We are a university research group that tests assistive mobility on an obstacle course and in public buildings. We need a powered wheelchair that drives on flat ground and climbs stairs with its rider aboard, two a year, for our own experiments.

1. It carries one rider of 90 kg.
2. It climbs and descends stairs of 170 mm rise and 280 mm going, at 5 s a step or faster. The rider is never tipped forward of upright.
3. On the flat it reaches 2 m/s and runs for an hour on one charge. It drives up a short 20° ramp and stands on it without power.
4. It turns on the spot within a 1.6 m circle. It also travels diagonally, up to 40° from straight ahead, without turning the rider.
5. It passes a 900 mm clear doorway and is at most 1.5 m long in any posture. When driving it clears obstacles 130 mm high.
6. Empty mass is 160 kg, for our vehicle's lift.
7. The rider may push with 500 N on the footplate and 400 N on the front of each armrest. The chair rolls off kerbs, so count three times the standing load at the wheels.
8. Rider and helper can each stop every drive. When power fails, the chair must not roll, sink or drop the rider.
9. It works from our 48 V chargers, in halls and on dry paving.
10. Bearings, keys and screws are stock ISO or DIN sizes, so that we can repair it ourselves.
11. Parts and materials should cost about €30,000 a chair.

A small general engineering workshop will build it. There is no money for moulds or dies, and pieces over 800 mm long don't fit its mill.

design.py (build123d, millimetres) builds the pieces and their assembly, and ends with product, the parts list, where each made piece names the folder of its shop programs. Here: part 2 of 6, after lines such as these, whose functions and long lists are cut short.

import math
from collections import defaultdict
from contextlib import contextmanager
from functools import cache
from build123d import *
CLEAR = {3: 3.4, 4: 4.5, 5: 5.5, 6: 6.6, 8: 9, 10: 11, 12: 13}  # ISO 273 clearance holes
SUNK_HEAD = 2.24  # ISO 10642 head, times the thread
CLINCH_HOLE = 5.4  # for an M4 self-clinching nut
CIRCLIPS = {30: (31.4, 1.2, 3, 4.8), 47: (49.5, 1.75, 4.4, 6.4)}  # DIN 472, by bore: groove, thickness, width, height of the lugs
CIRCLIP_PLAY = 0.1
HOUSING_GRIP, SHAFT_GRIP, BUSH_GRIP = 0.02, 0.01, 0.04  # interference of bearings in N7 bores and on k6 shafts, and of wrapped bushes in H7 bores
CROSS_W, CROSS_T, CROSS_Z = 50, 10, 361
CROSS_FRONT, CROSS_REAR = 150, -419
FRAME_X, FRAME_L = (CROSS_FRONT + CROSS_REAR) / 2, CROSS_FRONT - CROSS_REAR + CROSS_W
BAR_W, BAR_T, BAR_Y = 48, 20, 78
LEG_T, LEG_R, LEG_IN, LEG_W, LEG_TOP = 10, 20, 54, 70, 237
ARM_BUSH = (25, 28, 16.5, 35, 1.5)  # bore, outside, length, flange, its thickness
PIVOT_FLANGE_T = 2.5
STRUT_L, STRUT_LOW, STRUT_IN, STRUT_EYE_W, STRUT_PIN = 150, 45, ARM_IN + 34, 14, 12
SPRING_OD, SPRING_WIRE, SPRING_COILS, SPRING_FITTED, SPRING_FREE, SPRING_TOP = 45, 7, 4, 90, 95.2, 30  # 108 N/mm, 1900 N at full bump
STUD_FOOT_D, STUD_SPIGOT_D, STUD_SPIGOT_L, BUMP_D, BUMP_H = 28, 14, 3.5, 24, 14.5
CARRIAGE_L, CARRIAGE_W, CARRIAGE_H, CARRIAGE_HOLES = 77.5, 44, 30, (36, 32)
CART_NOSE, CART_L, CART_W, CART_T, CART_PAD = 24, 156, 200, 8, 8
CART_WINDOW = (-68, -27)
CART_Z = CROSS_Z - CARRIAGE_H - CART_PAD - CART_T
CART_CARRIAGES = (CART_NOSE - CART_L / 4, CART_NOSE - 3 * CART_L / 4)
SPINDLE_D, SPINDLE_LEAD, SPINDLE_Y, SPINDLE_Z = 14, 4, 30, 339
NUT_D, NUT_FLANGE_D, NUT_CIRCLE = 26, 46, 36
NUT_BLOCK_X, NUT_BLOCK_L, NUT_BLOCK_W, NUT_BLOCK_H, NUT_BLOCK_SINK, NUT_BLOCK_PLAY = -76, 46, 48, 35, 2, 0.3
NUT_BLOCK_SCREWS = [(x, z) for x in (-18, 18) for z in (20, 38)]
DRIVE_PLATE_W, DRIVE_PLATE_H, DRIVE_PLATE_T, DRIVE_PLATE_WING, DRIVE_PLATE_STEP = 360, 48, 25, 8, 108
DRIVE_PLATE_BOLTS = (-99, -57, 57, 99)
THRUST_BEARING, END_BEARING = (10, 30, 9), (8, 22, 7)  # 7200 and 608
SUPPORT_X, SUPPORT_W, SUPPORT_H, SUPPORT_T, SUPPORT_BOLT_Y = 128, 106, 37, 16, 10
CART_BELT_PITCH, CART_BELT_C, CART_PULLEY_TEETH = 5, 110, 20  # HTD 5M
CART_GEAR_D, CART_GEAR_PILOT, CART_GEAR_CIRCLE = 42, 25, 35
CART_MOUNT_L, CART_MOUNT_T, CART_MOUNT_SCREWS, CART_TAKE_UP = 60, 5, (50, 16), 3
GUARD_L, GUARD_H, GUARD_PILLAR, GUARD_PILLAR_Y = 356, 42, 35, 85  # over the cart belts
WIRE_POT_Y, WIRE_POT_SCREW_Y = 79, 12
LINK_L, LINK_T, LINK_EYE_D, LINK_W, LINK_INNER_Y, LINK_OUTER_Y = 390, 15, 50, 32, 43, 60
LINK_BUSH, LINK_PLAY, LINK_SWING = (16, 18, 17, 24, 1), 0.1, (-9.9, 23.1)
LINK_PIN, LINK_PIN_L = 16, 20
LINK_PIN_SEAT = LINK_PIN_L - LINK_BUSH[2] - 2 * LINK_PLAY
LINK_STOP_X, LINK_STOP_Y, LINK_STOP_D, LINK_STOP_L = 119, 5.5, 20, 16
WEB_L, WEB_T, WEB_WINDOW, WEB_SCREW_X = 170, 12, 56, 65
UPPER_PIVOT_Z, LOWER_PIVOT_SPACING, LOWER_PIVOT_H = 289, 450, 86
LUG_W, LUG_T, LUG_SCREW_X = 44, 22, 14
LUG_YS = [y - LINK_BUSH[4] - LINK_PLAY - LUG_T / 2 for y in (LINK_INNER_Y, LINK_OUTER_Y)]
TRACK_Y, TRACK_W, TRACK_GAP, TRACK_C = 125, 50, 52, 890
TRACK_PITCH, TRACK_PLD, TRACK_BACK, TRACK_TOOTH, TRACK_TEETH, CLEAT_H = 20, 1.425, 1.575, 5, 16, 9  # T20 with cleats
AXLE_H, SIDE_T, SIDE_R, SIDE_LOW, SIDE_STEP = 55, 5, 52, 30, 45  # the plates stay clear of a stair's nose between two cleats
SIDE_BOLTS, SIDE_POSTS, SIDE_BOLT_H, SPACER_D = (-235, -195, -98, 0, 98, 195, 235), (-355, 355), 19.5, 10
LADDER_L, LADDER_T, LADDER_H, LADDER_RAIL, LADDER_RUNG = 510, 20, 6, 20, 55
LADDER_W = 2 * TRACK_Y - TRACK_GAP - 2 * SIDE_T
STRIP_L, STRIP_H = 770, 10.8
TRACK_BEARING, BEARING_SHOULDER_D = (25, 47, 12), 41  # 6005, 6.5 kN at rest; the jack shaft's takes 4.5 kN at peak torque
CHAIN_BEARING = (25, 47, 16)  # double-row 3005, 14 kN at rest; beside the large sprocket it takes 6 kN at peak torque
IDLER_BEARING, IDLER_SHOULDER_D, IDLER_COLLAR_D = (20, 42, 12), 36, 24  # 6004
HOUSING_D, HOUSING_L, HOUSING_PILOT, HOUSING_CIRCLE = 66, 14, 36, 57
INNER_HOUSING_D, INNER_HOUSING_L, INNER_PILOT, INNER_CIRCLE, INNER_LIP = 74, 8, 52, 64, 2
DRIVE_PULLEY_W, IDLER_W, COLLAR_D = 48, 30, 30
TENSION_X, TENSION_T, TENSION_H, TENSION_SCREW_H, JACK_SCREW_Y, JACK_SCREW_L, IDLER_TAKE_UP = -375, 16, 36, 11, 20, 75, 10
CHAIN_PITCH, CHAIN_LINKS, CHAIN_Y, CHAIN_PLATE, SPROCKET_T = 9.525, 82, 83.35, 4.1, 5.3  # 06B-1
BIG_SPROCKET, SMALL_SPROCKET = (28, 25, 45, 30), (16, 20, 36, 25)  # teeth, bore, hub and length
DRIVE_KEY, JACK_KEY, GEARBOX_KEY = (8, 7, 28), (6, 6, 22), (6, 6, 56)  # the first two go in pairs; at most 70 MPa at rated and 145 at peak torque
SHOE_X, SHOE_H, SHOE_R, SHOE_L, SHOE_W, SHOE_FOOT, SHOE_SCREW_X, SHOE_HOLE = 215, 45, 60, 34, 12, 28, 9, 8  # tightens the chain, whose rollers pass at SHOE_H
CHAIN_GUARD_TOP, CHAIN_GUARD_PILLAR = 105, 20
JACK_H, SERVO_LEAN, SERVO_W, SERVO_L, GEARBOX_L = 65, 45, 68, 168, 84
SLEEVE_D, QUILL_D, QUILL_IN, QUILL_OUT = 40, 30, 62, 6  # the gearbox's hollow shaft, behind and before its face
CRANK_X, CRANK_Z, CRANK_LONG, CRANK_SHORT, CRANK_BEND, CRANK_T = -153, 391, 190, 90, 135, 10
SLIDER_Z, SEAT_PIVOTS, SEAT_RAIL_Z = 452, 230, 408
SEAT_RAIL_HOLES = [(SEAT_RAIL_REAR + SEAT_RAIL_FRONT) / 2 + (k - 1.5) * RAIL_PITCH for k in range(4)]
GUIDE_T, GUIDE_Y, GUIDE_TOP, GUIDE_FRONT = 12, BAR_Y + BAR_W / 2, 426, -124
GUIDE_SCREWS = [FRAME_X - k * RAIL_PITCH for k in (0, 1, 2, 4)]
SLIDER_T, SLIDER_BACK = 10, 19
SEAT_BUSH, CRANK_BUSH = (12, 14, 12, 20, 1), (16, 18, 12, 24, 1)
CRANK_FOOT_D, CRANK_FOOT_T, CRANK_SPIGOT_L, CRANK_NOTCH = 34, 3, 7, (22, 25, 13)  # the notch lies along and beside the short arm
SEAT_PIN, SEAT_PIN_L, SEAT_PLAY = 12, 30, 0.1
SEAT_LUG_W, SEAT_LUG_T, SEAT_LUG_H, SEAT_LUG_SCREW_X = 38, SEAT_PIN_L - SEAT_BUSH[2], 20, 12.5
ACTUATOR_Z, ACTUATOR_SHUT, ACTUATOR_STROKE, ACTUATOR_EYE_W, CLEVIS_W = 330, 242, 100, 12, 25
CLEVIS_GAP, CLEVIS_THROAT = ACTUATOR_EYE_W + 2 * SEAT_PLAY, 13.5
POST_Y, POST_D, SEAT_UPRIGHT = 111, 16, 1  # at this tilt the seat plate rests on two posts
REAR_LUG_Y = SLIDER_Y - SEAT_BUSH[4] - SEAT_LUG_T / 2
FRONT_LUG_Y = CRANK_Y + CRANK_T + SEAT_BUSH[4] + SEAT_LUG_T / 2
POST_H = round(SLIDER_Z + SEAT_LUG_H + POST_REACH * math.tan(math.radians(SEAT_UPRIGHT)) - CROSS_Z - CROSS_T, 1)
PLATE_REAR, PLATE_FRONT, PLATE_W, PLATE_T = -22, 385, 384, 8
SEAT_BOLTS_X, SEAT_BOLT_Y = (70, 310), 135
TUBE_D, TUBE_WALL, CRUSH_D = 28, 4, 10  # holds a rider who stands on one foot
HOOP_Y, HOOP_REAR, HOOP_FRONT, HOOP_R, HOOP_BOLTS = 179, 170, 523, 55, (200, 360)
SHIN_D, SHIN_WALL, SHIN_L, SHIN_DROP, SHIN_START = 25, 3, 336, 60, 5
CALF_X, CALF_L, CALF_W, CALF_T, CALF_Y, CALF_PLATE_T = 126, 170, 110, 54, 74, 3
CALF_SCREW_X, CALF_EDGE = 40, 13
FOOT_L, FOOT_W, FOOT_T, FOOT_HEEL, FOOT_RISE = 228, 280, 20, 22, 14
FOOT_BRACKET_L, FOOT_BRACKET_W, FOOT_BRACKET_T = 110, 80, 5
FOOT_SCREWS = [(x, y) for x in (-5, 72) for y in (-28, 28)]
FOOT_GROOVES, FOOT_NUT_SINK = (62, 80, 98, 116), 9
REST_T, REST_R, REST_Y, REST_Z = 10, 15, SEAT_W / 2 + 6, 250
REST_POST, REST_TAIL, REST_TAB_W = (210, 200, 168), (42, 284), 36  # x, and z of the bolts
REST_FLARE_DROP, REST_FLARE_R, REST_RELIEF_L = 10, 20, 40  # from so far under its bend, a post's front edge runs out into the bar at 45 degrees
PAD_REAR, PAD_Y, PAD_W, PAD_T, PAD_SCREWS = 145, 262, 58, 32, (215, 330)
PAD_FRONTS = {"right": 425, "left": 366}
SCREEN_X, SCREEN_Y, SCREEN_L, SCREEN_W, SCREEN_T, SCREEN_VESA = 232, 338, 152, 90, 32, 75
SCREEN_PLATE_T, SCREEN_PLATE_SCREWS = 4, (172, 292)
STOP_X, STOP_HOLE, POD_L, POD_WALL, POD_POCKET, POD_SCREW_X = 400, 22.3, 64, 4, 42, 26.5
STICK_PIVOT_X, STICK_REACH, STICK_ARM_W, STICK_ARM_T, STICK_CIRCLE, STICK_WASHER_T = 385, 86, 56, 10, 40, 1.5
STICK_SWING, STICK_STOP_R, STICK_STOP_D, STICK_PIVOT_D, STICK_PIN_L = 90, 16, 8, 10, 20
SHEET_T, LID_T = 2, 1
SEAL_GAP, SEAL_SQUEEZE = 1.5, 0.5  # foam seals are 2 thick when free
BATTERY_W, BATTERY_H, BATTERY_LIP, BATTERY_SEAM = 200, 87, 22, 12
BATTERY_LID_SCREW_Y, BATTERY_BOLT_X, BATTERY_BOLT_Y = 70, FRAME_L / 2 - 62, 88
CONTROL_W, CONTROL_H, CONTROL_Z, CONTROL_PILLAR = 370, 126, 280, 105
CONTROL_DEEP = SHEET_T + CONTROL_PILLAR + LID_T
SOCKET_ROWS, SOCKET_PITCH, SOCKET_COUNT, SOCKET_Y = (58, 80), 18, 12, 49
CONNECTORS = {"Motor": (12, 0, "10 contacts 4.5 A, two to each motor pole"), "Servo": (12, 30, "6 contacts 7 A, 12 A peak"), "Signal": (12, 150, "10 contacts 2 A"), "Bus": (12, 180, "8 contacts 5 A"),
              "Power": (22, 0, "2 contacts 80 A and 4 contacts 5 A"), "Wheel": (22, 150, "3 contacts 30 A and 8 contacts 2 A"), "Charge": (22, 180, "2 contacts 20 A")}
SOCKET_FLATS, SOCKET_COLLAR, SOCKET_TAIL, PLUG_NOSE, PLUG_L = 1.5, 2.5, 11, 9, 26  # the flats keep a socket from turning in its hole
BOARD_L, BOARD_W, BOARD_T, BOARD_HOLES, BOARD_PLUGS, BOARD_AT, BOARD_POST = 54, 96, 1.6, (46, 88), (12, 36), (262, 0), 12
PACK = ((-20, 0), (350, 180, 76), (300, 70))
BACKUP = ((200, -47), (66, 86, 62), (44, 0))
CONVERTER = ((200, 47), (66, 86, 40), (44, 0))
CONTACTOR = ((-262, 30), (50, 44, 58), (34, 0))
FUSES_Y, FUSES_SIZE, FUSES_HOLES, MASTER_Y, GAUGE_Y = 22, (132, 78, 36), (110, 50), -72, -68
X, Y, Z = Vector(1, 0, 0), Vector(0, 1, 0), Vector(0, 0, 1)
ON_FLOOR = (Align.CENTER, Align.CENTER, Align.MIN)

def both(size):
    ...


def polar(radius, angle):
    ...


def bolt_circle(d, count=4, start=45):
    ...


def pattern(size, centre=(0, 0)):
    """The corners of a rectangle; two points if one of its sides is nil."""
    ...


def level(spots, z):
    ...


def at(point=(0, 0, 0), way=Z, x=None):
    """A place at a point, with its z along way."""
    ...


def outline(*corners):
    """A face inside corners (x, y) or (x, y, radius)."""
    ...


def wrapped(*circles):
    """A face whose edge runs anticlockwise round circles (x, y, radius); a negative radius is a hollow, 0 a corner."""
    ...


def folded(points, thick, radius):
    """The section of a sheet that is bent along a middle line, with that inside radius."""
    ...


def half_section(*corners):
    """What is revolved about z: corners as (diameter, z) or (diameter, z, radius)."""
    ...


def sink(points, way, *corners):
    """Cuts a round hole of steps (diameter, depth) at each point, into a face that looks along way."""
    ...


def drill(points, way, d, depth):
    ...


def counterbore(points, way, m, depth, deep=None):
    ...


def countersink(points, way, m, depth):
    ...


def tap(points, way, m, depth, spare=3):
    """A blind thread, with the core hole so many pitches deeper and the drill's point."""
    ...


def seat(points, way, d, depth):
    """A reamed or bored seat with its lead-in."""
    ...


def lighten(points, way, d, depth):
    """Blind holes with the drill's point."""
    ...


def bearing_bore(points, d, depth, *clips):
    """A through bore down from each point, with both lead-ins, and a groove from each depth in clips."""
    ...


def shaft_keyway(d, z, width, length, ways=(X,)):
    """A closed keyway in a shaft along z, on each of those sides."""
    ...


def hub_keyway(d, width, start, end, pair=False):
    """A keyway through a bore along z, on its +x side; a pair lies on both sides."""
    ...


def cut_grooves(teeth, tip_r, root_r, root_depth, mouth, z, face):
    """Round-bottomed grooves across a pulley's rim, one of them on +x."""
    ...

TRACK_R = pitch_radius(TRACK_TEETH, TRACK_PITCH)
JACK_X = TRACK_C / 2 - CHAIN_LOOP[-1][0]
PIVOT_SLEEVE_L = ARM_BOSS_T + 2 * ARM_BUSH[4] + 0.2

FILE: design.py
STRUT_STUD_L = STRUT_IN + STRUT_EYE_W / 2 + 0.2 - LEG_IN - LEG_T


@cache
def make_pivot_sleeve():
    """Bolted against the leg; the swing arm turns on it."""
    d, top = ARM_BUSH[0] - 0.05, PIVOT_SLEEVE_L + PIVOT_FLANGE_T
    with BuildPart() as sleeve:
        revolve(half_section((12.5, 0), (d - 1, 0), (d, 0.5), (d, PIVOT_SLEEVE_L), (34, PIVOT_SLEEVE_L), (34, top - 0.5), (33, top), (12.5, top)), Axis.Z)
    return sleeve.part


@cache
def make_strut_stud():
    """Its spigot sits in the leg, and an M10 screw draws its broad foot down; it carries the strut's upper eye."""
    d, shoulder, spigot, end = STRUT_PIN - 0.05, STRUT_STUD_L - STRUT_EYE_W - 0.4, STUD_SPIGOT_D - 0.03, -STUD_SPIGOT_L
    with BuildPart() as stud:
        revolve(half_section((0, end), (spigot - 0.6, end), (spigot, end + 0.3), (spigot, 0), (STUD_FOOT_D - 1, 0), (STUD_FOOT_D, 0.5), (STUD_FOOT_D, 3), (20, 7), (18, shoulder),
                             (d, shoulder), (d, STRUT_STUD_L - 0.4), (d - 0.8, STRUT_STUD_L), (0, STRUT_STUD_L)), Axis.Z)
        tap([(0, 0, end)], -Z, 10, 16, spare=2)
        tap([(0, 0, STRUT_STUD_L)], Z, 8, 16)
    return stud.part


@cache
def make_strut_spring():
    with BuildPart() as spring:
        with BuildSketch():
            Circle(SPRING_OD / 2)
            Circle(SPRING_OD / 2 - SPRING_WIRE, mode=Mode.SUBTRACT)
        extrude(amount=SPRING_FITTED)
    return spring.part


# ================================================================ track lift
MOTOR_Y = SPINDLE_Y + CART_BELT_C
NUT_SCREWS = [polar(NUT_CIRCLE / 2, a) for a in (30, 150, 210, 330)]
NUT_AXIS_H = SPINDLE_Z - CART_Z - CART_T + NUT_BLOCK_SINK


@cache
def make_drive_plate():
    """Holds both ball screws and their gearmotors. x runs across the chair, z forward; the screws lie on y = 0."""
    top, (_, od, wide) = CROSS_Z - SPINDLE_Z, THRUST_BEARING
    with BuildPart() as plate:
        with Locations((0, top - DRIVE_PLATE_H / 2, 0)):
            Box(DRIVE_PLATE_W, DRIVE_PLATE_H, DRIVE_PLATE_WING, align=ON_FLOOR)
            Box(2 * DRIVE_PLATE_STEP, DRIVE_PLATE_H, DRIVE_PLATE_T, align=ON_FLOOR)
        screws = [(x, 0) for x in both(SPINDLE_Y)]
        bearing_bore(level(screws, DRIVE_PLATE_T), od, DRIVE_PLATE_T, wide - CIRCLIP_PLAY, DRIVE_PLATE_T - wide - CIRCLIPS[od][1])
        with BuildSketch():  # slots to tighten the belts
            with Locations(*[(x, 0) for x in both(MOTOR_Y)]):
                SlotCenterToCenter(CART_TAKE_UP, CART_GEAR_PILOT)
                with Locations(*pattern(CART_MOUNT_SCREWS)):
                    SlotCenterToCenter(CART_TAKE_UP, CLEAR[4])
        extrude(amount=DRIVE_PLATE_WING, mode=Mode.SUBTRACT)
        tap([(x, top, DRIVE_PLATE_T / 2) for x in DRIVE_PLATE_BOLTS], Y, 6, 13)
        tap([(x, 0, 0) for x in both(GUARD_PILLAR_Y)], -Z, 4, 8)
        tap([(x + dx, top - DRIVE_PLATE_H, DRIVE_PLATE_T / 2) for x in both(WIRE_POT_Y) for dx in both(WIRE_POT_SCREW_Y)], -Y, 4, 11)
    return plate.part


@cache
def make_cart_motor_mount():
    """Slides on the drive plate; its four clamping screws lie clear of pulley and belt. The gearhead's face lies on z = 0."""
    with BuildPart() as mount:
        with BuildSketch():
            RectangleRounded(CART_MOUNT_L, CART_GEAR_D, 5)
        extrude(amount=CART_MOUNT_T)
        drill([(0, 0, CART_MOUNT_T)], Z, CART_GEAR_PILOT, CART_MOUNT_T)
        countersink(level(bolt_circle(CART_GEAR_CIRCLE), CART_MOUNT_T), Z, 4, CART_MOUNT_T)
        drill(level(pattern(CART_MOUNT_SCREWS), CART_MOUNT_T), Z, 4, CART_MOUNT_T)  # M4
    return mount.part


@cache
def make_spindle_support():
    """Holds the floating bearings; x runs across the chair, z forward."""
    top, screws = CROSS_Z - SPINDLE_Z, [(x, 0, 0) for x in both(SPINDLE_Y)]
    with BuildPart() as support:
        half = SUPPORT_W / 2
        extrude(outline((-half, top - SUPPORT_H, 8), (half, top - SUPPORT_H, 8), (half, top), (-half, top)), amount=SUPPORT_T)
        drill(screws, -Z, 18, SUPPORT_T)
        seat(screws, -Z, END_BEARING[1], END_BEARING[2] + 1)  # H7 and greased: the outer rings slide as the screws stretch
        tap([(x, top, SUPPORT_T / 2) for x in both(SUPPORT_BOLT_Y)], Y, 6, 13)
    return support.part


CART_SCREWS = [spot for x in CART_CARRIAGES for y in both(BAR_Y) for spot in pattern(CARRIAGE_HOLES, (x, y))]


@cache
def make_cart_plate():
    """Both carts have the holes for either pair of lugs and either ball screw. The origin is over the links' pivot."""
    middle, valley = CART_NOSE - CART_L / 2, 2 * BAR_Y - CARRIAGE_W + 1
    with BuildPart() as cart:
        with BuildSketch():
            with Locations((middle, 0)):
                RectangleRounded(CART_L, CART_W, 4)
        extrude(amount=CART_T + CART_PAD)
        with Locations((middle, 0, CART_T)):
            Box(CART_L, valley, CART_PAD, align=ON_FLOOR, mode=Mode.SUBTRACT)
        with BuildSketch(Plane.XY.offset(CART_T)):  # this groove places the nut housing, and backs its screws against the thrust
            with Locations((NUT_BLOCK_X - NUT_BLOCK_L / 2, 0)):
                RectangleRounded(NUT_BLOCK_L + NUT_BLOCK_PLAY, valley, 2.4)
        extrude(amount=-NUT_BLOCK_SINK, mode=Mode.SUBTRACT)
        with BuildSketch():
            with Locations((sum(CART_WINDOW) / 2, 0)):
                RectangleRounded(CART_WINDOW[1] - CART_WINDOW[0], 2 * SPINDLE_Y + 20, 10)
            with Locations(*[(x, y) for x in CART_CARRIAGES for y in both(BAR_Y)]):
                Circle(13)
        extrude(amount=CART_T + CART_PAD, mode=Mode.SUBTRACT)
        counterbore(level(CART_SCREWS, 0), -Z, 5, CART_T + CART_PAD)
        countersink([(x, side * y, CART_T) for x in both(LUG_SCREW_X) for y in LUG_YS for side in both(1)], Z, 6, CART_T)
        countersink([(NUT_BLOCK_X - back, y + dy, 0) for y in both(SPINDLE_Y) for dy, back in NUT_BLOCK_SCREWS], -Z, 6, CART_T)
        tap([(middle, y, 0) for y in both(WIRE_POT_Y)], -Z, 4, 9)
    return cart.part


@cache
def make_nut_housing():
    """The ball nut lies along z, with its flange on z = 0; the cart is at -y."""
    half = NUT_BLOCK_W / 2
    with BuildPart() as housing:
        extrude(outline((-half, -NUT_AXIS_H), (half, -NUT_AXIS_H), (half, NUT_BLOCK_H - NUT_AXIS_H, 5), (-half, NUT_BLOCK_H - NUT_AXIS_H, 5)), amount=NUT_BLOCK_L)
        seat([(0, 0, 0)], -Z, NUT_D, NUT_BLOCK_L)
        tap(level(NUT_SCREWS, 0), -Z, 4, 12)
        tap([(x, -NUT_AXIS_H, z) for x, z in NUT_BLOCK_SCREWS], -Y, 6, 16)
    return housing.part


def lug(width, thick, high, hole, screw, screw_x, depth, shoulder=None):
    """A pivot block: the shoulder screw goes in along z, and the foot stands on y = -high. Under a seat for the shoulder the hole is tapped; a plain one is reamed."""
    with BuildPart() as block:
        extrude(outline((-width / 2, -high), (width / 2, -high), (width / 2, width / 2, width / 2), (-width / 2, width / 2, width / 2)), amount=thick / 2, both=True)
        drill([(0, 0, thick / 2)], Z, hole, thick)
        if shoulder:
            drill([(0, 0, thick / 2)], Z, *shoulder)
        tap([(x, -high, 0) for x in both(screw_x)], -Y, screw, depth, spare=2)
    return block.part


@cache
def make_cart_lug():
    return lug(LUG_W, LUG_T, CART_Z - UPPER_PIVOT_Z, 12, 6, LUG_SCREW_X, 14, (LINK_PIN, LINK_PIN_SEAT))


@cache
def make_track_lug():
    return lug(LUG_W, LUG_T, LOWER_PIVOT_H - LADDER_H - LADDER_T, 12, 8, LUG_SCREW_X, 21, (LINK_PIN, LINK_PIN_SEAT))


@cache
def make_link_bar():
    """Its stop sits in one of two tapped holes, the one that lies toward the cart and uppermost."""
    eye, half = LINK_EYE_D / 2, LINK_W / 2
    with BuildPart() as link:
        with BuildSketch() as shape:
            Rectangle(LINK_L, LINK_W)
            with Locations(*[(x, 0) for x in both(LINK_L / 2)]):
                Circle(eye)
            fillet(shape.vertices().filter_by(lambda v: abs(abs(v.Y) - half) < 0.01), 60)
        extrude(amount=LINK_T)
        seat([(x, 0, 0) for x in both(LINK_L / 2)], -Z, LINK_BUSH[1], LINK_T)
        counterbore([(x, 0, LINK_T) for x in both(WEB_SCREW_X)], Z, 6, LINK_T)
        drill([(x, LINK_STOP_Y, LINK_T) for x in both(LINK_STOP_X)], Z, 10, LINK_T)  # M10
    return link.part


@cache
def make_link_stop():
    return bush(10.2, LINK_STOP_D, LINK_STOP_L)


@cache
def make_link_web():
    """Ties the two inner link bars into one stiff link."""
    with BuildPart() as web:
        with BuildSketch():
            Rectangle(WEB_L, 2 * LINK_INNER_Y)
            Circle(WEB_WINDOW / 2, mode=Mode.SUBTRACT)
        extrude(amount=WEB_T / 2, both=True)
        for side in both(1):
            tap([(x, side * LINK_INNER_Y, 0) for x in both(WEB_SCREW_X)], side * Y, 6, 15)
    return web.part


# ================================================================ tracks
LADDER_LUGS = [(end * LOWER_PIVOT_SPACING / 2 + dx, side * y) for end, y in zip((1, -1), LUG_YS) for side in both(1) for dx in both(LUG_SCREW_X)]
SHOE_SCREWS = [(SHOE_X + x, y) for x in both(SHOE_SCREW_X) for y in both(CHAIN_Y)]


@cache
def make_track_frame():
    """A ladder that carries both tracks and the lower ends of the links."""
    with BuildPart() as frame:
        with BuildSketch():
            RectangleRounded(LADDER_L, LADDER_W, 5)
            RectangleRounded(LADDER_L - 2 * LADDER_RUNG, LADDER_W - 2 * LADDER_RAIL, 16, mode=Mode.SUBTRACT)
            for end, y, wide in ((-1, 0, 60), (1, 0, 28), (1, -60, 24), (1, 60, 24)):  # windows beside the lugs
                with Locations((end * (LADDER_L - LADDER_RUNG) / 2, y)):
                    RectangleRounded(LADDER_RUNG - 22, wide, 10, mode=Mode.SUBTRACT)
        extrude(amount=LADDER_T)
        counterbore(level(LADDER_LUGS, 0), -Z, 8, LADDER_T)
        drill(level(SHOE_SCREWS, 0), -Z, 6, LADDER_T)  # M6
        for side in both(1):
            tap([(x, side * LADDER_W / 2, SIDE_BOLT_H - LADDER_H) for x in SIDE_BOLTS], side * Y, 6, 15, spare=2)
    return frame.part


HOUSING_SCREWS, INNER_SCREWS = bolt_circle(HOUSING_CIRCLE, 4, 0), bolt_circle(INNER_CIRCLE, 4, 0)
CHAIN_GUARD_SCREWS = [(JACK_X - 28, 36), (TRACK_C / 2 - 60, 44), (TRACK_C / 2 - 60, 74)]


def side_plate(pilot, screws):
    """x runs forward and y up; pilot and screws are those of the drive shaft's housing."""
    end, low, top, lobe = TRACK_C / 2, AXLE_H - SIDE_R, AXLE_H + SIDE_R, HOUSING_D / 2 + 2
    with BuildPart() as plate:
        with BuildSketch():
            add(outline((-end - SIDE_R, low, SIDE_R), (end + SIDE_R, low, SIDE_R), (end + SIDE_R, top, SIDE_R), (end - 46, top, 15), (end - 125, SIDE_STEP, 20),
                        (JACK_X + lobe, SIDE_STEP, 10), (JACK_X + lobe, JACK_H + lobe, lobe), (JACK_X - lobe, JACK_H + lobe, lobe), (JACK_X - lobe, SIDE_LOW, 10),
                        (-JACK_X, SIDE_LOW, 6), (-JACK_X, SIDE_STEP, 4), (125 - end, SIDE_STEP, 20), (46 - end, top, 15), (-end - SIDE_R, top, SIDE_R)))
            with Locations((-end, AXLE_H)):
                SlotCenterToCenter(IDLER_TAKE_UP, CLEAR[8], mode=Mode.SUBTRACT)
        extrude(amount=SIDE_T / 2, both=True)
        for x, y, d, spots in ((end, AXLE_H, pilot, screws), (JACK_X, JACK_H, HOUSING_PILOT, HOUSING_SCREWS)):
            drill([(x, y, SIDE_T / 2)], Z, d, SIDE_T)
            drill([(x + dx, y + dy, SIDE_T / 2) for dx, dy in spots], Z, CLEAR[5], SIDE_T)
        drill([(TENSION_X, AXLE_H + y, SIDE_T / 2) for y in both(TENSION_SCREW_H)], Z, CLEAR[5], SIDE_T)
        drill([(x, SIDE_BOLT_H, SIDE_T / 2) for x in SIDE_BOLTS], Z, CLEAR[6], SIDE_T)
        drill([(x, SIDE_BOLT_H, SIDE_T / 2) for x in SIDE_POSTS], Z, CLEAR[5], SIDE_T)
    return plate.part


@cache
def make_outer_track_plate():
    return side_plate(HOUSING_PILOT, HOUSING_SCREWS)


@cache
def make_inner_track_plate():
    with BuildPart() as plate:
        add(side_plate(INNER_PILOT, INNER_SCREWS))
        drill(level(CHAIN_GUARD_SCREWS, SIDE_T / 2), Z, 4, SIDE_T)  # M4
    return plate.part


@cache
def make_chain_shoe():
    """Two set screws in the track frame guide it and push it up under the chain; it stands on y = 0."""
    half, r = SHOE_L / 2, SHOE_R - CHAIN_PLATE
    with BuildPart() as shoe:
        with BuildSketch():
            with Locations((0, SHOE_H - SHOE_FOOT - SHOE_R)):
                Circle(r)
            Rectangle(2 * half, r, align=(Align.CENTER, Align.MIN), mode=Mode.INTERSECT)
        extrude(amount=SHOE_W / 2, both=True)
        lighten([(x, 0, 0) for x in both(SHOE_SCREW_X)], -Y, 6, SHOE_HOLE)
    return shoe.part


def chain_guard(toward):
    """Covers the chain's inboard side and its top. x runs forward and y up; toward is the sign of the track along z."""
    end, rear, top, low, t = TRACK_C / 2, JACK_X - 36, CHAIN_GUARD_TOP, LADDER_H + LADDER_T + 2, LID_T / 2
    foot, nose = AXLE_H - SIDE_R + 2, TRACK_C / 2 + SIDE_R - 2
    with BuildPart() as guard:
        section = folded([(foot, -toward * t), (top - t, -toward * t), (top - t, toward * (CHAIN_GUARD_PILLAR - 1))], LID_T, LID_T)
        extrude(Plane.YZ.offset(rear) * section, amount=nose - rear, dir=X)
        extrude(outline((rear, low, 5), (LADDER_L / 2 + 10, low), (end, foot, 40), (nose, foot, 45), (nose, top), (rear, top)), amount=CHAIN_GUARD_PILLAR, both=True, mode=Mode.INTERSECT)
        for x, y, (_, _, hub, _) in ((end, AXLE_H, BIG_SPROCKET), (JACK_X, JACK_H, SMALL_SPROCKET)):
            drill([(x, y, 0)], toward * Z, hub + 4, LID_T)
        drill(level(CHAIN_GUARD_SCREWS, 0), toward * Z, CLEAR[4], LID_T)
    return guard.part


@cache
def make_right_chain_guard():
    return chain_guard(1)


@cache
def make_left_chain_guard():
    return chain_guard(-1)


@cache
def make_slide_strip():
    """The teeth of the track's lower run slide under it; it hands the ground's load to the spacers and posts."""
    half = STRIP_L / 2
    with BuildPart() as strip:
        extrude(outline((-half + 20, STRIP_H), (half - 20, STRIP_H), (half, STRIP_H + 4), (half, SIDE_LOW), (-half, SIDE_LOW), (-half, STRIP_H + 4)), amount=TRACK_GAP / 2, both=True)
        drill([(x, SIDE_BOLT_H, TRACK_GAP / 2) for x in SIDE_BOLTS + SIDE_POSTS], Z, SPACER_D + 0.3, TRACK_GAP)
    return strip.part


def bush(bore, d, length):
    with BuildPart() as part:
        revolve(half_section((bore, 0), (d - 0.6, 0), (d, 0.3), (d, length - 0.3), (d - 0.6, length), (bore, length)), Axis.Z)
    return part.part


@cache
def make_track_spacer():
    return bush(6.4, SPACER_D, TRACK_GAP)


@cache
def make_track_post():
    """Carries an end of the slide strip, beyond the track frame."""
    with BuildPart() as post:
        revolve(half_section((0, 0), (SPACER_D - 0.6, 0), (SPACER_D, 0.3), (SPACER_D, TRACK_GAP - 0.3), (SPACER_D - 0.6, TRACK_GAP), (0, TRACK_GAP)), Axis.Z)
        tap([(0, 0, TRACK_GAP)], Z, 5, 13)
        tap([(0, 0, 0)], -Z, 5, 13)
    return post.part


# along the track's shafts, z runs inboard from the middle of the track
BEARING_IN = TRACK_GAP / 2 - HOUSING_L  # faces of a 6005
BEARING_OUT = BEARING_IN + TRACK_BEARING[2]
CHAIN_BEARING_IN = TRACK_GAP / 2 - INNER_HOUSING_L
CHAIN_BEARING_OUT = CHAIN_BEARING_IN + CHAIN_BEARING[2]
SPROCKET_SEAT = TRACK_Y - CHAIN_Y - SPROCKET_T / 2

JOURNAL_D, IDLER_JOURNAL_D = TRACK_BEARING[0] + SHAFT_GRIP, IDLER_BEARING[0] + SHAFT_GRIP
GEARBOX_FACE, JACK_COLLAR = -TRACK_GAP / 2 - SIDE_T, BEARING_IN - 3
PULLEY_KEY_Z, GEARBOX_KEY_Z = (CHAIN_BEARING_IN - BEARING_IN) / 2, GEARBOX_FACE + (QUILL_OUT - QUILL_IN) / 2
SLEEVE_L = JACK_COLLAR - GEARBOX_FACE - QUILL_OUT - 0.2


def sprocket_key_z(sprocket):
    return SPROCKET_SEAT + sprocket[3] / 2 - 0.4


@cache
def make_jack_spacer():
    return bush(TRACK_BEARING[0] + 0.2, COLLAR_D, SPROCKET_SEAT - BEARING_OUT)


@cache
def make_drive_spacer():
    return bush(TRACK_BEARING[0] + 0.2, COLLAR_D, SPROCKET_SEAT - CHAIN_BEARING_OUT)


@cache
def make_idler_spacer():
    """Keeps an idler's bearing against the collar of its axle."""
    return bush(IDLER_BEARING[0] + 0.1, IDLER_COLLAR_D, (TRACK_GAP - IDLER_W) / 2 - 0.1)


@cache
def make_jack_sleeve():
    """Covers the jack shaft where it crosses the track, and keeps its collar off the gearbox."""
    return bush(SMALL_SPROCKET[1] + 0.2, SLEEVE_D, SLEEVE_L)


def bearing_housing(d, length, pilot, screws, end, *bore):
    """Its face z = 0 lies against a side plate, with the pilot in the plate's bore; bore is its section under the bearing."""
    od, pilot = TRACK_BEARING[1] - HOUSING_GRIP, pilot - 0.05
    with BuildPart() as housing:
        revolve(half_section((bore[-1][0], end), (pilot - 1, end), (pilot, end + 0.5), (pilot, 0), (d - 1, 0), (d, 0.5), (d, length - 0.5), (d - 1, length),
                             (od + 1, length), (od, length - 0.5), (od, bore[0][1]), *bore), Axis.Z)
        drill(level(screws, length), Z, 5, length)  # M5
    return housing.part


@cache
def make_bearing_housing():
    floor = HOUSING_L - TRACK_BEARING[2]
    return bearing_housing(HOUSING_D, HOUSING_L, HOUSING_PILOT, HOUSING_SCREWS, -SIDE_T, (BEARING_SHOULDER_D, floor), (BEARING_SHOULDER_D, floor - 0.5), (COLLAR_D + 1, floor - 0.5))


@cache
def make_inner_housing():
    """Reaches through the inner plate, so that its bearing stands close to the chain."""
    floor = INNER_HOUSING_L - CHAIN_BEARING[2]
    return bearing_housing(INNER_HOUSING_D, INNER_HOUSING_L, INNER_PILOT, INNER_SCREWS, floor - INNER_LIP, (BEARING_SHOULDER_D, floor))


TRACK_TIP_D = 2 * (TRACK_R - TRACK_PLD)
TRACK_GROOVE = (4.3, 3.2, 11.8)  # takes a T20 tooth
PULLEY_HOLLOW_D, PULLEY_HUB_D = INNER_HOUSING_D + 3, 34


@cache
def make_drive_pulley():
    """Hollow on both sides for the bearing housings; its hub lies between the bearings' inner rings."""
    half, bore = DRIVE_PULLEY_W / 2, TRACK_BEARING[0] + 0.04
    inner, outer = ([(bore, hub - 0.5), (bore + 1, hub), (PULLEY_HUB_D, hub), (PULLEY_HUB_D, hub - 1), (PULLEY_HOLLOW_D, hub - 1), (PULLEY_HOLLOW_D, half), (TRACK_TIP_D, half)]
                    for hub in (CHAIN_BEARING_IN, BEARING_IN))
    with BuildPart() as pulley:
        revolve(half_section(*inner, *[(d, -z) for d, z in outer[::-1]]), Axis.Z)
        cut_grooves(TRACK_TEETH, TRACK_TIP_D / 2, *TRACK_GROOVE, -half, DRIVE_PULLEY_W)
        hub_keyway(TRACK_BEARING[0], DRIVE_KEY[0], -half, half, pair=True)
        drill(level(bolt_circle(58, 8, 22.5), half), Z, 16, DRIVE_PULLEY_W)
    return pulley.part


@cache
def make_idler_pulley():
    half, od, wide = IDLER_W / 2, IDLER_BEARING[1] - HOUSING_GRIP, IDLER_BEARING[2]
    side = [(IDLER_SHOULDER_D, half - wide), (od, half - wide), (od, half - 0.5), (od + 1, half), (TRACK_TIP_D, half)]
    with BuildPart() as pulley:
        revolve(half_section(*side, *[(d, -z) for d, z in side[::-1]]), Axis.Z)
        cut_grooves(TRACK_TEETH, TRACK_TIP_D / 2, *TRACK_GROOVE, -half, IDLER_W)
        drill(level(bolt_circle(64, 10, 0), half), Z, 14, IDLER_W)
    return pulley.part


def sprocket_end(sprocket):
    """The end of a shaft that carries a sprocket."""
    _, bore, _, length = sprocket
    end = SPROCKET_SEAT + length - 0.3
    return (bore - 0.03, end - 0.3), (bore - 0.6, end), (0, end)


@cache
def make_drive_shaft():
    d, (width, _, length), end = TRACK_BEARING[0], DRIVE_KEY, sprocket_end(BIG_SPROCKET)
    with BuildPart() as shaft:
        revolve(half_section((0, GEARBOX_FACE), (COLLAR_D - 1, GEARBOX_FACE), (COLLAR_D, GEARBOX_FACE + 0.5), (COLLAR_D, -BEARING_OUT), (JOURNAL_D, -BEARING_OUT),
                             (JOURNAL_D, CHAIN_BEARING_OUT), (d - 0.03, CHAIN_BEARING_OUT + 0.2), *end), Axis.Z)
        tap([(0, 0, end[-1][1])], Z, 10, 20)
        for z in (PULLEY_KEY_Z, sprocket_key_z(BIG_SPROCKET)):
            shaft_keyway(d, z, width, length, (X, -X))
    return shaft.part


@cache
def make_jack_shaft():
    """Runs from the gearbox's hollow shaft, which is its second bearing, through a 6005 to the small sprocket."""
    d, start, end, step = SMALL_SPROCKET[1], GEARBOX_FACE - QUILL_IN + 2, sprocket_end(SMALL_SPROCKET), SPROCKET_SEAT - 0.5
    with BuildPart() as shaft:
        revolve(half_section((0, start), (d - 1, start), (d - 0.03, start + 0.5), (d - 0.03, JACK_COLLAR), (COLLAR_D - 1, JACK_COLLAR), (COLLAR_D - 1, BEARING_IN), (JOURNAL_D, BEARING_IN),
                             (JOURNAL_D, BEARING_OUT), (JOURNAL_D - 0.1, BEARING_OUT + 0.2), (JOURNAL_D - 0.1, step - 0.5), (JOURNAL_D - 1, step), (d - 0.03, step), *end), Axis.Z)
        tap([(0, 0, end[-1][1])], Z, 8, 16)
        shaft_keyway(d, GEARBOX_KEY_Z, GEARBOX_KEY[0], GEARBOX_KEY[2])
        shaft_keyway(d, sprocket_key_z(SMALL_SPROCKET), JACK_KEY[0], JACK_KEY[2], (X, -X))
    return shaft.part


@cache
def make_idler_axle():
    d, half, collar = IDLER_JOURNAL_D, TRACK_GAP / 2, IDLER_W / 2 - IDLER_BEARING[2]
    side = [(IDLER_COLLAR_D, collar), (d, collar), (d, half - 0.5), (d - 1, half), (0, half)]
    with BuildPart() as axle:
        revolve(half_section(*side, *[(d, -z) for d, z in side[::-1]]), Axis.Z)
        for way in both(1):
            tap([(0, 0, way * half)], way * Z, 8, 16)
    return axle.part


@cache
def make_tension_bar():
    """Between the side plates; its two jack screws, along z, push the idler back."""
    with BuildPart() as bar:
        Box(TRACK_GAP, TENSION_H, TENSION_T)
        drill([(x, 0, TENSION_T / 2) for x in both(JACK_SCREW_Y)], Z, 6, TENSION_T)  # M6
        for side in both(1):
            tap([(side * TRACK_GAP / 2, y, 0) for y in both(TENSION_SCREW_H)], side * X, 5, 13)
    return bar.part


# ================================================================ seat linkage
def guide_plate(face):
    """Carries a seat rail and a crank. The origin is the crank's pivot, x forward, y up; face is the sign of outboard along z."""
    low, top, rear, front = CROSS_Z - CRANK_Z, GUIDE_TOP - CRANK_Z, CROSS_REAR + CROSS_W / 2 + 1 - CRANK_X, GUIDE_FRONT - CRANK_X
    with BuildPart() as plate:
        with BuildSketch():
            add(outline((rear, low, 3), (front, low, 3), (front, top, 20), (rear, top, 3)))
            with Locations(*[(x - CRANK_X, -3) for x in (-329, -247)]):
                SlotOverall(66, 13, mode=Mode.SUBTRACT)
        extrude(amount=GUIDE_T / 2, both=True)
        sink([(0, 0, -face * GUIDE_T / 2)], -face * Z, (SUNK_HEAD * 8, 0), (STUD_SPIGOT_D, (SUNK_HEAD * 8 - STUD_SPIGOT_D) / 2), (STUD_SPIGOT_D, GUIDE_T))  # the crank's stud and its screw
        drill([(x - CRANK_X, SEAT_RAIL_Z - CRANK_Z, GUIDE_T / 2) for x in SEAT_RAIL_HOLES], Z, 5, GUIDE_T)  # M5
        countersink([(x - CRANK_X, low + BAR_T / 2, face * GUIDE_T / 2) for x in GUIDE_SCREWS], face * Z, 6, GUIDE_T)
    return plate.part


@cache
def make_right_guide_plate():
    return guide_plate(1)


@cache
def make_left_guide_plate():
    return guide_plate(-1)


SLIDER_SCREWS = pattern(CARRIAGE_HOLES, (-SLIDER_BACK, SEAT_RAIL_Z - SLIDER_Z))


@cache
def make_slider_plate():
    """The origin is the seat's rear pivot."""
    low, rear = SEAT_RAIL_Z - SLIDER_Z - CARRIAGE_W / 2 - 2, -SLIDER_BACK - 34
    with BuildPart() as slider:
        extrude(wrapped((rear + 3, low + 3, 3), (13, low + 3, 3), (0, 0, 16), (rear + 3, -24, 3)), amount=SLIDER_T / 2, both=True)
        drill([(0, 0, SLIDER_T / 2)], Z, SEAT_BUSH[1], SLIDER_T)
        drill(level(SLIDER_SCREWS, SLIDER_T / 2), Z, CLEAR[5], SLIDER_T)
    return slider.part


@cache
def make_bell_crank():
    """The long arm lies along x; the short one is notched for the actuator's fork."""
    short, (along, beside, r) = polar(CRANK_SHORT, -CRANK_BEND), CRANK_NOTCH
    with BuildPart() as crank:
        with BuildSketch() as shape:
            add(wrapped((0, 0, 25), (*short, 16), (*polar(100, -CRANK_BEND / 2), -66), (CRANK_LONG, 0, 16)))
            with Locations(Rot(0, 0, -CRANK_BEND) * Pos(CRANK_SHORT - along, beside)):
                Circle(r, mode=Mode.SUBTRACT)
        extrude(shape.sketch, amount=CRANK_T / 2, both=True)
        drill([(0, 0, CRANK_T / 2)], Z, CRANK_BUSH[1], CRANK_T)
        drill(level([(CRANK_LONG, 0), short], CRANK_T / 2), Z, SEAT_BUSH[1], CRANK_T)
    return crank.part


CRANK_STUD_L = CRANK_FOOT_T + CRANK_BUSH[2] + 2 * SEAT_PLAY


@cache
def make_crank_stud():
    """Its spigot sits in the guide plate, and a through screw clamps its broad foot; the crank turns on it."""
    d, spigot, end, bore = CRANK_BUSH[0] - 0.04, STUD_SPIGOT_D - 0.03, -CRANK_SPIGOT_L, 8.3
    with BuildPart() as stud:
        revolve(half_section((bore, end), (spigot - 0.6, end), (spigot, end + 0.3), (spigot, 0), (CRANK_FOOT_D - 0.6, 0), (CRANK_FOOT_D, 0.3), (CRANK_FOOT_D, CRANK_FOOT_T - 0.3),
                             (CRANK_FOOT_D - 0.6, CRANK_FOOT_T), (d, CRANK_FOOT_T), (d, CRANK_STUD_L - 0.4), (d - 0.8, CRANK_STUD_L), (bore, CRANK_STUD_L)), Axis.Z)
    return stud.part


@cache
def make_seat_post():
    """The upright seat rests on it, so that a rider who stands on the footplate doesn't load the actuators."""
    with BuildPart() as post:
        revolve(half_section((0, 0), (POST_D - 1, 0), (POST_D, 0.5), (POST_D, POST_H - 0.5), (POST_D - 1, POST_H), (0, POST_H)), Axis.Z)
        tap([(0, 0, 0)], -Z, 6, 12)
    return post.part


@cache
def make_seat_lug():
    return lug(SEAT_LUG_W, SEAT_LUG_T, SEAT_LUG_H, SEAT_PIN, 6, SEAT_LUG_SCREW_X, 14)


@cache
def make_actuator_lug():
    """A fork for the actuator's rear eye."""
    with BuildPart() as fork:
        add(lug(SEAT_LUG_W, CLEVIS_W, CROSS_Z - ACTUATOR_Z, SEAT_PIN, 8, SEAT_LUG_SCREW_X, 12))
        with Locations((0, -CLEVIS_THROAT, 0)):
            Box(SEAT_LUG_W, SEAT_LUG_W, CLEVIS_GAP, align=(Align.CENTER, Align.MIN, Align.CENTER), mode=Mode.SUBTRACT)
    return fork.part


SEAT_LUGS = [(x, side * y) for x, y in ((0, REAR_LUG_Y), (SEAT_PIVOTS, FRONT_LUG_Y)) for side in both(1)]
SEAT_BOLTS = [(x, y) for x in SEAT_BOLTS_X for y in both(SEAT_BOLT_Y)]
HOOP_SCREWS = [(x, y) for x in HOOP_BOLTS for y in both(HOOP_Y)]


@cache
def make_seat_plate():
    """Notched at the rear, where it dips past the battery box."""
    half, notch = PLATE_W / 2, BATTERY_W / 2 + 6
    with BuildPart() as plate:
        with BuildSketch():
            add(outline((PLATE_REAR, -half + 35, 10), (HOOP_REAR, -half, 60), (PLATE_FRONT, -half, 15), (PLATE_FRONT, half, 15), (HOOP_REAR, half, 60), (PLATE_REAR, half - 35, 10),
                        (PLATE_REAR, notch, 8), (25, notch, 15), (25, -notch, 15), (PLATE_REAR, -notch, 8)))
            with Locations((135, 0), (290, 0)):
                RectangleRounded(120, 2 * notch, 25, mode=Mode.SUBTRACT)
        extrude(amount=PLATE_T)
        drill([(x + dx, y, PLATE_T) for x, y in SEAT_LUGS for dx in both(SEAT_LUG_SCREW_X)] + level(HOOP_SCREWS, PLATE_T), Z, CLEAR[6], PLATE_T)
        drill(level(SEAT_BOLTS, PLATE_T), Z, CLEAR[8], PLATE_T)
    return plate.part


# ================================================================ leg rest and armrests
@cache
def make_leg_rest_hoop():
    with BuildPart() as hoop:
        with BuildLine():
            FilletPolyline((HOOP_REAR, -HOOP_Y), (HOOP_FRONT, -HOOP_Y), (HOOP_FRONT, HOOP_Y), (HOOP_REAR, HOOP_Y), radius=HOOP_R)
        with BuildSketch(Plane.YZ.offset(HOOP_REAR)):
            with Locations((-HOOP_Y, 0)):
                Circle(TUBE_D / 2)
                Circle(TUBE_D / 2 - TUBE_WALL, mode=Mode.SUBTRACT)
        sweep()
        drill(level(HOOP_SCREWS, TUBE_D), Z, CRUSH_D, 2 * TUBE_D)
    return hoop.part


@cache
def make_crush_sleeve():
    """Welded through the hoop, so that its screw clamps solid metal; the welds lie in its chamfers and are dressed flush."""
    bore, d, weld = 6.4, CRUSH_D - 0.1, 1
    with BuildPart() as sleeve:
        revolve(half_section((bore, 0), (d - 2 * weld, 0), (d, weld), (d, TUBE_D - weld), (d - 2 * weld, TUBE_D), (bore, TUBE_D)), Axis.Z)
    return sleeve.part


FOOT_MITRE = 90 - SHIN_DROP - FOOT_RISE


@cache
def make_shin_tube():
    """Along x from the middle of the hoop's tube; coped at the top and mitred at the foot."""
    with BuildPart() as tube:
        with BuildSketch(Plane.YZ.offset(SHIN_START)):
            Circle(SHIN_D / 2)
            Circle(SHIN_D / 2 - SHIN_WALL, mode=Mode.SUBTRACT)
        extrude(amount=SHIN_L + SHIN_D)
        split(bisect_by=Plane((SHIN_L, 0, 0), z_dir=X.rotate(Axis.Y, FOOT_MITRE)), keep=Keep.BOTTOM)
        Cylinder(TUBE_D / 2, 2 * SHIN_D, rotation=(90, 0, 0), mode=Mode.SUBTRACT)
    return tube.part


CALF_HOLES = [spot for y in both(CALF_Y) for spot in pattern((2 * CALF_SCREW_X, 0), (0, y))]


@cache
def make_calf_plate():
    with BuildPart() as plate:
        with BuildSketch():
            RectangleRounded(2 * (CALF_SCREW_X + CALF_EDGE), 2 * (CALF_Y + CALF_EDGE), CALF_EDGE)
            with Locations(*CALF_HOLES):
                Circle(CLEAR[6] / 2, mode=Mode.SUBTRACT)
            with Locations(*[(0, y) for y in both(CALF_Y - 2 * CALF_EDGE)]):  # windows behind the pads
                RectangleRounded(2 * (CALF_SCREW_X - 8), 4 * CALF_EDGE, 8, mode=Mode.SUBTRACT)
        extrude(amount=CALF_PLATE_T)
    return plate.part


@cache
def make_foot_bracket():
    with BuildPart() as bracket:
        with BuildSketch():
            with Locations((FOOT_BRACKET_L / 2 - FOOT_HEEL, 0)):
                RectangleRounded(FOOT_BRACKET_L, FOOT_BRACKET_W, 8)
            with Locations(*FOOT_SCREWS):
                Circle(CLEAR[6] / 2, mode=Mode.SUBTRACT)
            Circle(3.5, mode=Mode.SUBTRACT)  # vents the tube
        extrude(amount=FOOT_BRACKET_T)
    return bracket.part


@cache
def make_footplate():
    with BuildPart() as plate:
        with BuildSketch():
            with Locations((FOOT_L / 2 - FOOT_HEEL, 0)):
                RectangleRounded(FOOT_L, FOOT_W, 25)
        extrude(amount=FOOT_T)
        with BuildSketch(Plane.XY.offset(FOOT_T)):  # grooves against slipping
            with Locations(*[(FOOT_L / 2 - FOOT_HEEL, y) for groove in FOOT_GROOVES for y in both(groove)]):
                SlotOverall(FOOT_L - 40, 7)
        extrude(amount=-2, mode=Mode.SUBTRACT)
        sink(level(FOOT_SCREWS, 0), -Z, (16, 0), (16, FOOT_NUT_SINK), (CLEAR[6], FOOT_NUT_SINK), (CLEAR[6], FOOT_T))
    return plate.part


SHELF_UNDER = REST_Z - REST_T
REST_BOLTS = [(REST_POST[0], z) for z in REST_POST[1:]] + [REST_TAIL]
SCREEN_SCREWS = pattern((SCREEN_VESA, SCREEN_VESA), (SCREEN_X, -SCREEN_Y))


def armrest_frame(side, front):
    """A flat bar with two tabs on the seat's side: the post is bent down, the tail up. The post widens forward through its bend, and so carries the overhang without a notch."""
    web, root, middle = REST_Y + REST_T / 2, REST_Y + REST_T + REST_R + 6, REST_Z - REST_T / 2
    inner, outer, half, post, tail = PAD_Y - PAD_W / 2 + 1, PAD_Y + PAD_W / 2 - 1, REST_TAB_W / 2, REST_POST[0], REST_TAIL[0]
    bend = Vector(post + half + REST_FLARE_DROP, REST_Y + REST_T + REST_R, SHELF_UNDER - REST_R)  # its axis, where the slanted edge enters it
    flare = math.pi / 2 * (REST_R + REST_T / 2)
    neck = bend.X + flare + root - bend.Y
    shape = [(tail - half, root), (post, root), (post, bend.Y), (bend.X + flare, bend.Y), (neck, root, REST_T), (neck + REST_RELIEF_L, inner, REST_FLARE_R),
             (front, inner, 18), (front, outer, 18), (PAD_REAR, outer, 40), (tail - half, root + 22, 12)]
    cheek = outline((post, bend.Z), (post, REST_POST[1]), (post + half, REST_POST[1]), (post + half, bend.Z - REST_FLARE_DROP, REST_FLARE_R), (bend.X, bend.Z))
    across = Plane((bend.X, side * bend.Y, bend.Z), Y, X)
    with BuildPart() as gusset:
        with BuildSketch(across.offset(post - bend.X)):
            Circle(REST_R + REST_T)
            Circle(REST_R, mode=Mode.SUBTRACT)
            Rectangle(REST_TAB_W, REST_TAB_W, align=(Align.MAX if side > 0 else Align.MIN, Align.MIN), mode=Mode.INTERSECT)
        extrude(amount=bend.X + flare - post)
        below = outline((-REST_TAB_W, 0), (-REST_TAB_W, -REST_TAB_W), (REST_TAB_W, -REST_TAB_W), (REST_TAB_W, 0))
        add(Solid.extrude_linear_with_rotation(across * below, across.origin, X * flare, -side * 90), mode=Mode.SUBTRACT)  # the cut edge winds round the bend
    with BuildPart() as frame:
        extrude(Plane.XY.offset(SHELF_UNDER) * outline(*[(x, side * y, *r) for x, y, *r in shape]), amount=REST_T)
        for x, end in ((post, REST_POST[-1] - half), (tail, REST_TAIL[1] + half)):
            extrude(Plane.YZ.offset(x) * folded([(side * web, end), (side * web, middle), (side * root, middle)], REST_T, REST_R), amount=half, both=True)
            fillet(frame.edges().filter_by(Axis.Y).filter_by(lambda e: abs(e.center().Z - end) < 0.01), 10)
        add(gusset.part)
        extrude(Plane.XZ.offset(-side * web) * cheek, amount=REST_T / 2, both=True)
        drill([(x, side * REST_Y, z) for x, z in REST_BOLTS], -side * Y, CLEAR[8], REST_T)
        drill([(x, side * PAD_Y, REST_Z) for x in PAD_SCREWS], Z, CLEAR[6], REST_T)
    return frame.part


@cache
def make_right_armrest_frame():
    with BuildPart() as frame:
        add(armrest_frame(-1, PAD_FRONTS["right"] - 3))
        drill([(x, -PAD_Y, REST_Z) for x in SCREEN_PLATE_SCREWS], Z, 6, REST_T)  # M6
        drill([(STICK_PIVOT_X, -PAD_Y, REST_Z)], Z, 8, REST_T)  # M8
        with BuildSketch(Plane.XY.offset(REST_Z)):  # limits the joystick's swing
            SlotArc(Edge.make_three_point_arc(*[Vector(STICK_PIVOT_X, -PAD_Y) + Vector(*polar(STICK_STOP_R, -f * STICK_SWING)) for f in (0, 0.5, 1)]), STICK_STOP_D + 0.4)
        extrude(amount=-REST_T, mode=Mode.SUBTRACT)
    return frame.part


@cache
def make_left_armrest_frame():
    with BuildPart() as frame:
        add(armrest_frame(1, STOP_X + POD_L / 2 + 2))
        with BuildSketch(Plane.XY.offset(REST_Z)):
            with Locations((STOP_X, PAD_Y)):
                RectangleRounded(POD_POCKET - 1, POD_POCKET - 1, 5)
        extrude(amount=-REST_T, mode=Mode.SUBTRACT)
        drill([(STOP_X + x, PAD_Y, REST_Z) for x in both(POD_SCREW_X)], Z, CLEAR[4], REST_T)
    return frame.part


@cache
def make_stop_button_pod():
    """Ends the left armrest and holds its stop button."""
    with BuildPart() as pod:
        with BuildSketch():
            RectangleRounded(POD_L, PAD_W, 16)
        extrude(amount=PAD_T)
        with BuildSketch():
            RectangleRounded(POD_POCKET, POD_POCKET, 5.5)
        extrude(amount=PAD_T - POD_WALL, mode=Mode.SUBTRACT)
        drill([(0, 0, PAD_T)], Z, STOP_HOLE, POD_WALL)
        tap([(x, 0, 0) for x in both(POD_SCREW_X)], -Z, 4, 12)
    return pod.part


@cache
def make_screen_plate():
    """Under the right armrest; it carries the touchscreen outboard of the pad."""
    inner, outer = PAD_Y - 12, SCREEN_Y + SCREEN_W / 2
    with BuildPart() as plate:
        with BuildSketch():
            with Locations((SCREEN_X, -(inner + outer) / 2)):
                RectangleRounded(SCREEN_L, outer - inner, 6)
        extrude(amount=SCREEN_PLATE_T)
        drill(level(SCREEN_SCREWS, SCREEN_PLATE_T), Z, CLEAR[4], SCREEN_PLATE_T)  # VESA 75
        drill([(x, -PAD_Y, SCREEN_PLATE_T) for x in SCREEN_PLATE_SCREWS], Z, CLEAR[6], SCREEN_PLATE_T)
        drill([(PAD_SCREWS[0], -PAD_Y, SCREEN_PLATE_T)], Z, 13, SCREEN_PLATE_T)
    return plate.part


@cache
def make_joystick_arm():
    """Swings aside under the right armrest; the origin is its pivot."""
    with BuildPart() as arm:
        extrude(wrapped((0, 0, 16), (STICK_REACH, 0, STICK_ARM_W / 2)), amount=STICK_ARM_T)
        drill([(0, 0, STICK_ARM_T)], Z, STICK_PIVOT_D, STICK_ARM_T)
        drill([(STICK_STOP_R, 0, STICK_ARM_T)], Z, STICK_STOP_D, STICK_ARM_T)  # for the stop pin
        drill([(STICK_REACH, 0, STICK_ARM_T)], Z, 14, STICK_ARM_T)
        drill([(STICK_REACH + x, y, STICK_ARM_T) for x, y in bolt_circle(STICK_CIRCLE)], Z, CLEAR[4], STICK_ARM_T)
    return arm.part


# ================================================================ boxes
BOX_UNITS = {"Battery pack": PACK, "Backup battery": BACKUP, "Converter": CONVERTER, "Contactor": CONTACTOR}
TRAY_H, TRAY_HALF = BATTERY_H - 2 * LID_T, BATTERY_W / 2 - LID_T - SEAL_GAP
TRAY_BOLTS = [(x, y) for x in both(BATTERY_BOLT_X) for y in both(BATTERY_BOLT_Y)]
LID_SCREWS = [(x, y) for x in both(FRAME_L / 2 - BATTERY_LIP + 7) for y in both(BATTERY_LID_SCREW_Y)]
FUSE_SCREWS = pattern(FUSES_HOLES, (FUSES_Y, TRAY_H / 2))
*BATTERY_SOCKETS, BATTERY_VENT = [(GAUGE_Y - 4 + k * SOCKET_PITCH, 36) for k in range(3)]
BATTERY_LAMP = (GAUGE_Y - 20, 36)
GAUGE_ZS, MASTER_Z, CHARGE_Z = (55, 71), 25, 65
GAUGE_SCREWS = [spot for z in GAUGE_ZS for spot in pattern((38, 0), (GAUGE_Y, z))]


def socket_holes(points, way, kind, depth):
    """Round holes with two flats."""
    d = CONNECTORS[kind][0] + 0.2
    with BuildSketch(*[Plane(at(point, way)) for point in points]) as holes:
        Circle(d / 2)
        Rectangle(d, d - SOCKET_FLATS, mode=Mode.INTERSECT)
    extrude(holes.sketch, amount=depth, dir=-way, mode=Mode.SUBTRACT)


def battery_section():
    end, lip, t = FRAME_L / 2 - SHEET_T / 2, FRAME_L / 2 - BATTERY_LIP, SHEET_T / 2
    return Plane.XZ * folded([(-lip, TRAY_H - t), (-end, TRAY_H - t), (-end, t), (end, t), (end, TRAY_H - t), (lip, TRAY_H - t)], SHEET_T, SHEET_T)


@cache
def make_battery_tray():
    """Floor and both ends of the battery box, with lips for the lid. The charger plugs in at the rear, over the master switch."""
    with BuildPart() as tray:
        extrude(battery_section(), amount=TRAY_HALF, both=True)
        drill(level(TRAY_BOLTS, SHEET_T), Z, CLEAR[5], SHEET_T)
        for centre, _, holes in BOX_UNITS.values():
            drill(level(pattern(holes, centre), SHEET_T), Z, CLEAR[5], SHEET_T)
        drill(level(pattern(BOARD_HOLES, BOARD_AT), SHEET_T), Z, CLEAR[3], SHEET_T)
        drill(level(LID_SCREWS, TRAY_H), Z, CLINCH_HOLE, SHEET_T)
        rear, front = -FRAME_L / 2, FRAME_L / 2
        drill([(rear, y, z) for y, z in FUSE_SCREWS], -X, CLEAR[4], SHEET_T)
        drill([(rear, FUSES_Y, TRAY_H / 2)], -X, 40, SHEET_T)  # the fuse unit's studs reach in here
        drill([(rear, MASTER_Y, MASTER_Z)], -X, STOP_HOLE, SHEET_T)
        socket_holes([(rear, MASTER_Y, CHARGE_Z)], -X, "Charge", SHEET_T)
        socket_holes([(front, y, z) for y, z in BATTERY_SOCKETS], X, "Bus", SHEET_T)
        drill([(front, *BATTERY_VENT)], X, 12.2, SHEET_T)
        drill([(front, *BATTERY_LAMP)], X, 8.2, SHEET_T)
        drill([(front, y, z) for y, z in GAUGE_SCREWS], X, CLEAR[3], SHEET_T)
        drill([(front, GAUGE_Y, z) for z in GAUGE_ZS], X, 6, SHEET_T)
    return tray.part


@cache
def make_battery_lid():
    with BuildPart() as lid:
        Box(FRAME_L, BATTERY_W - 4 * LID_T, LID_T, align=ON_FLOOR)
        drill(level(LID_SCREWS, LID_T), Z, CLEAR[4], LID_T)
    return lid.part


@cache
def make_battery_side():
    """Its flange is bonded on the lid."""
    half, top = BATTERY_W / 2 - LID_T / 2, BATTERY_H - LID_T / 2
    with BuildPart() as side:
        extrude(Plane.YZ * folded([(BATTERY_W / 2 - BATTERY_SEAM, top), (half, top), (half, 0.5)], LID_T, LID_T), amount=FRAME_L / 2, both=True)
    return side.part


@cache
def make_battery_seal():
    """Runs along an edge of the tray."""
    with BuildPart() as seal:
        extrude(Pos(0, TRAY_HALF, 0) * battery_section(), amount=SEAL_GAP + SEAL_SQUEEZE, dir=Y)
    return seal.part


SOCKETS = [(x, SOCKET_Y + (k - (SOCKET_COUNT - 1) / 2) * SOCKET_PITCH) for k in range(SOCKET_COUNT) for x in SOCKET_ROWS]
# the plugs of one side: track motor and resolver, two steering motors and their sensors, CANopen, cart motor and potentiometer, seat actuator
LOOM = ["Servo", "Signal", "Motor", "Signal", "Motor", "Signal", "Bus", "Motor", "Signal", "Motor"]
SOCKET_KINDS = ["Bus", "Bus", *LOOM, "Signal", "Bus", *LOOM[::-1]]  # with the battery box's two leads, the joystick and the touchscreen
CONTROL_BOLT_Z = CROSS_Z + CROSS_T / 2 - CONTROL_Z
CONTROL_HALF, CONTROL_EDGE = CONTROL_W / 2 - LID_T - SEAL_GAP, CONTROL_DEEP - LID_T - SEAL_GAP


def controller_section(deep):
    t = SHEET_T / 2
    return Plane.XZ * folded([(deep, t), (t, t), (t, CONTROL_H - t), (deep, CONTROL_H - t)], SHEET_T, SHEET_T)
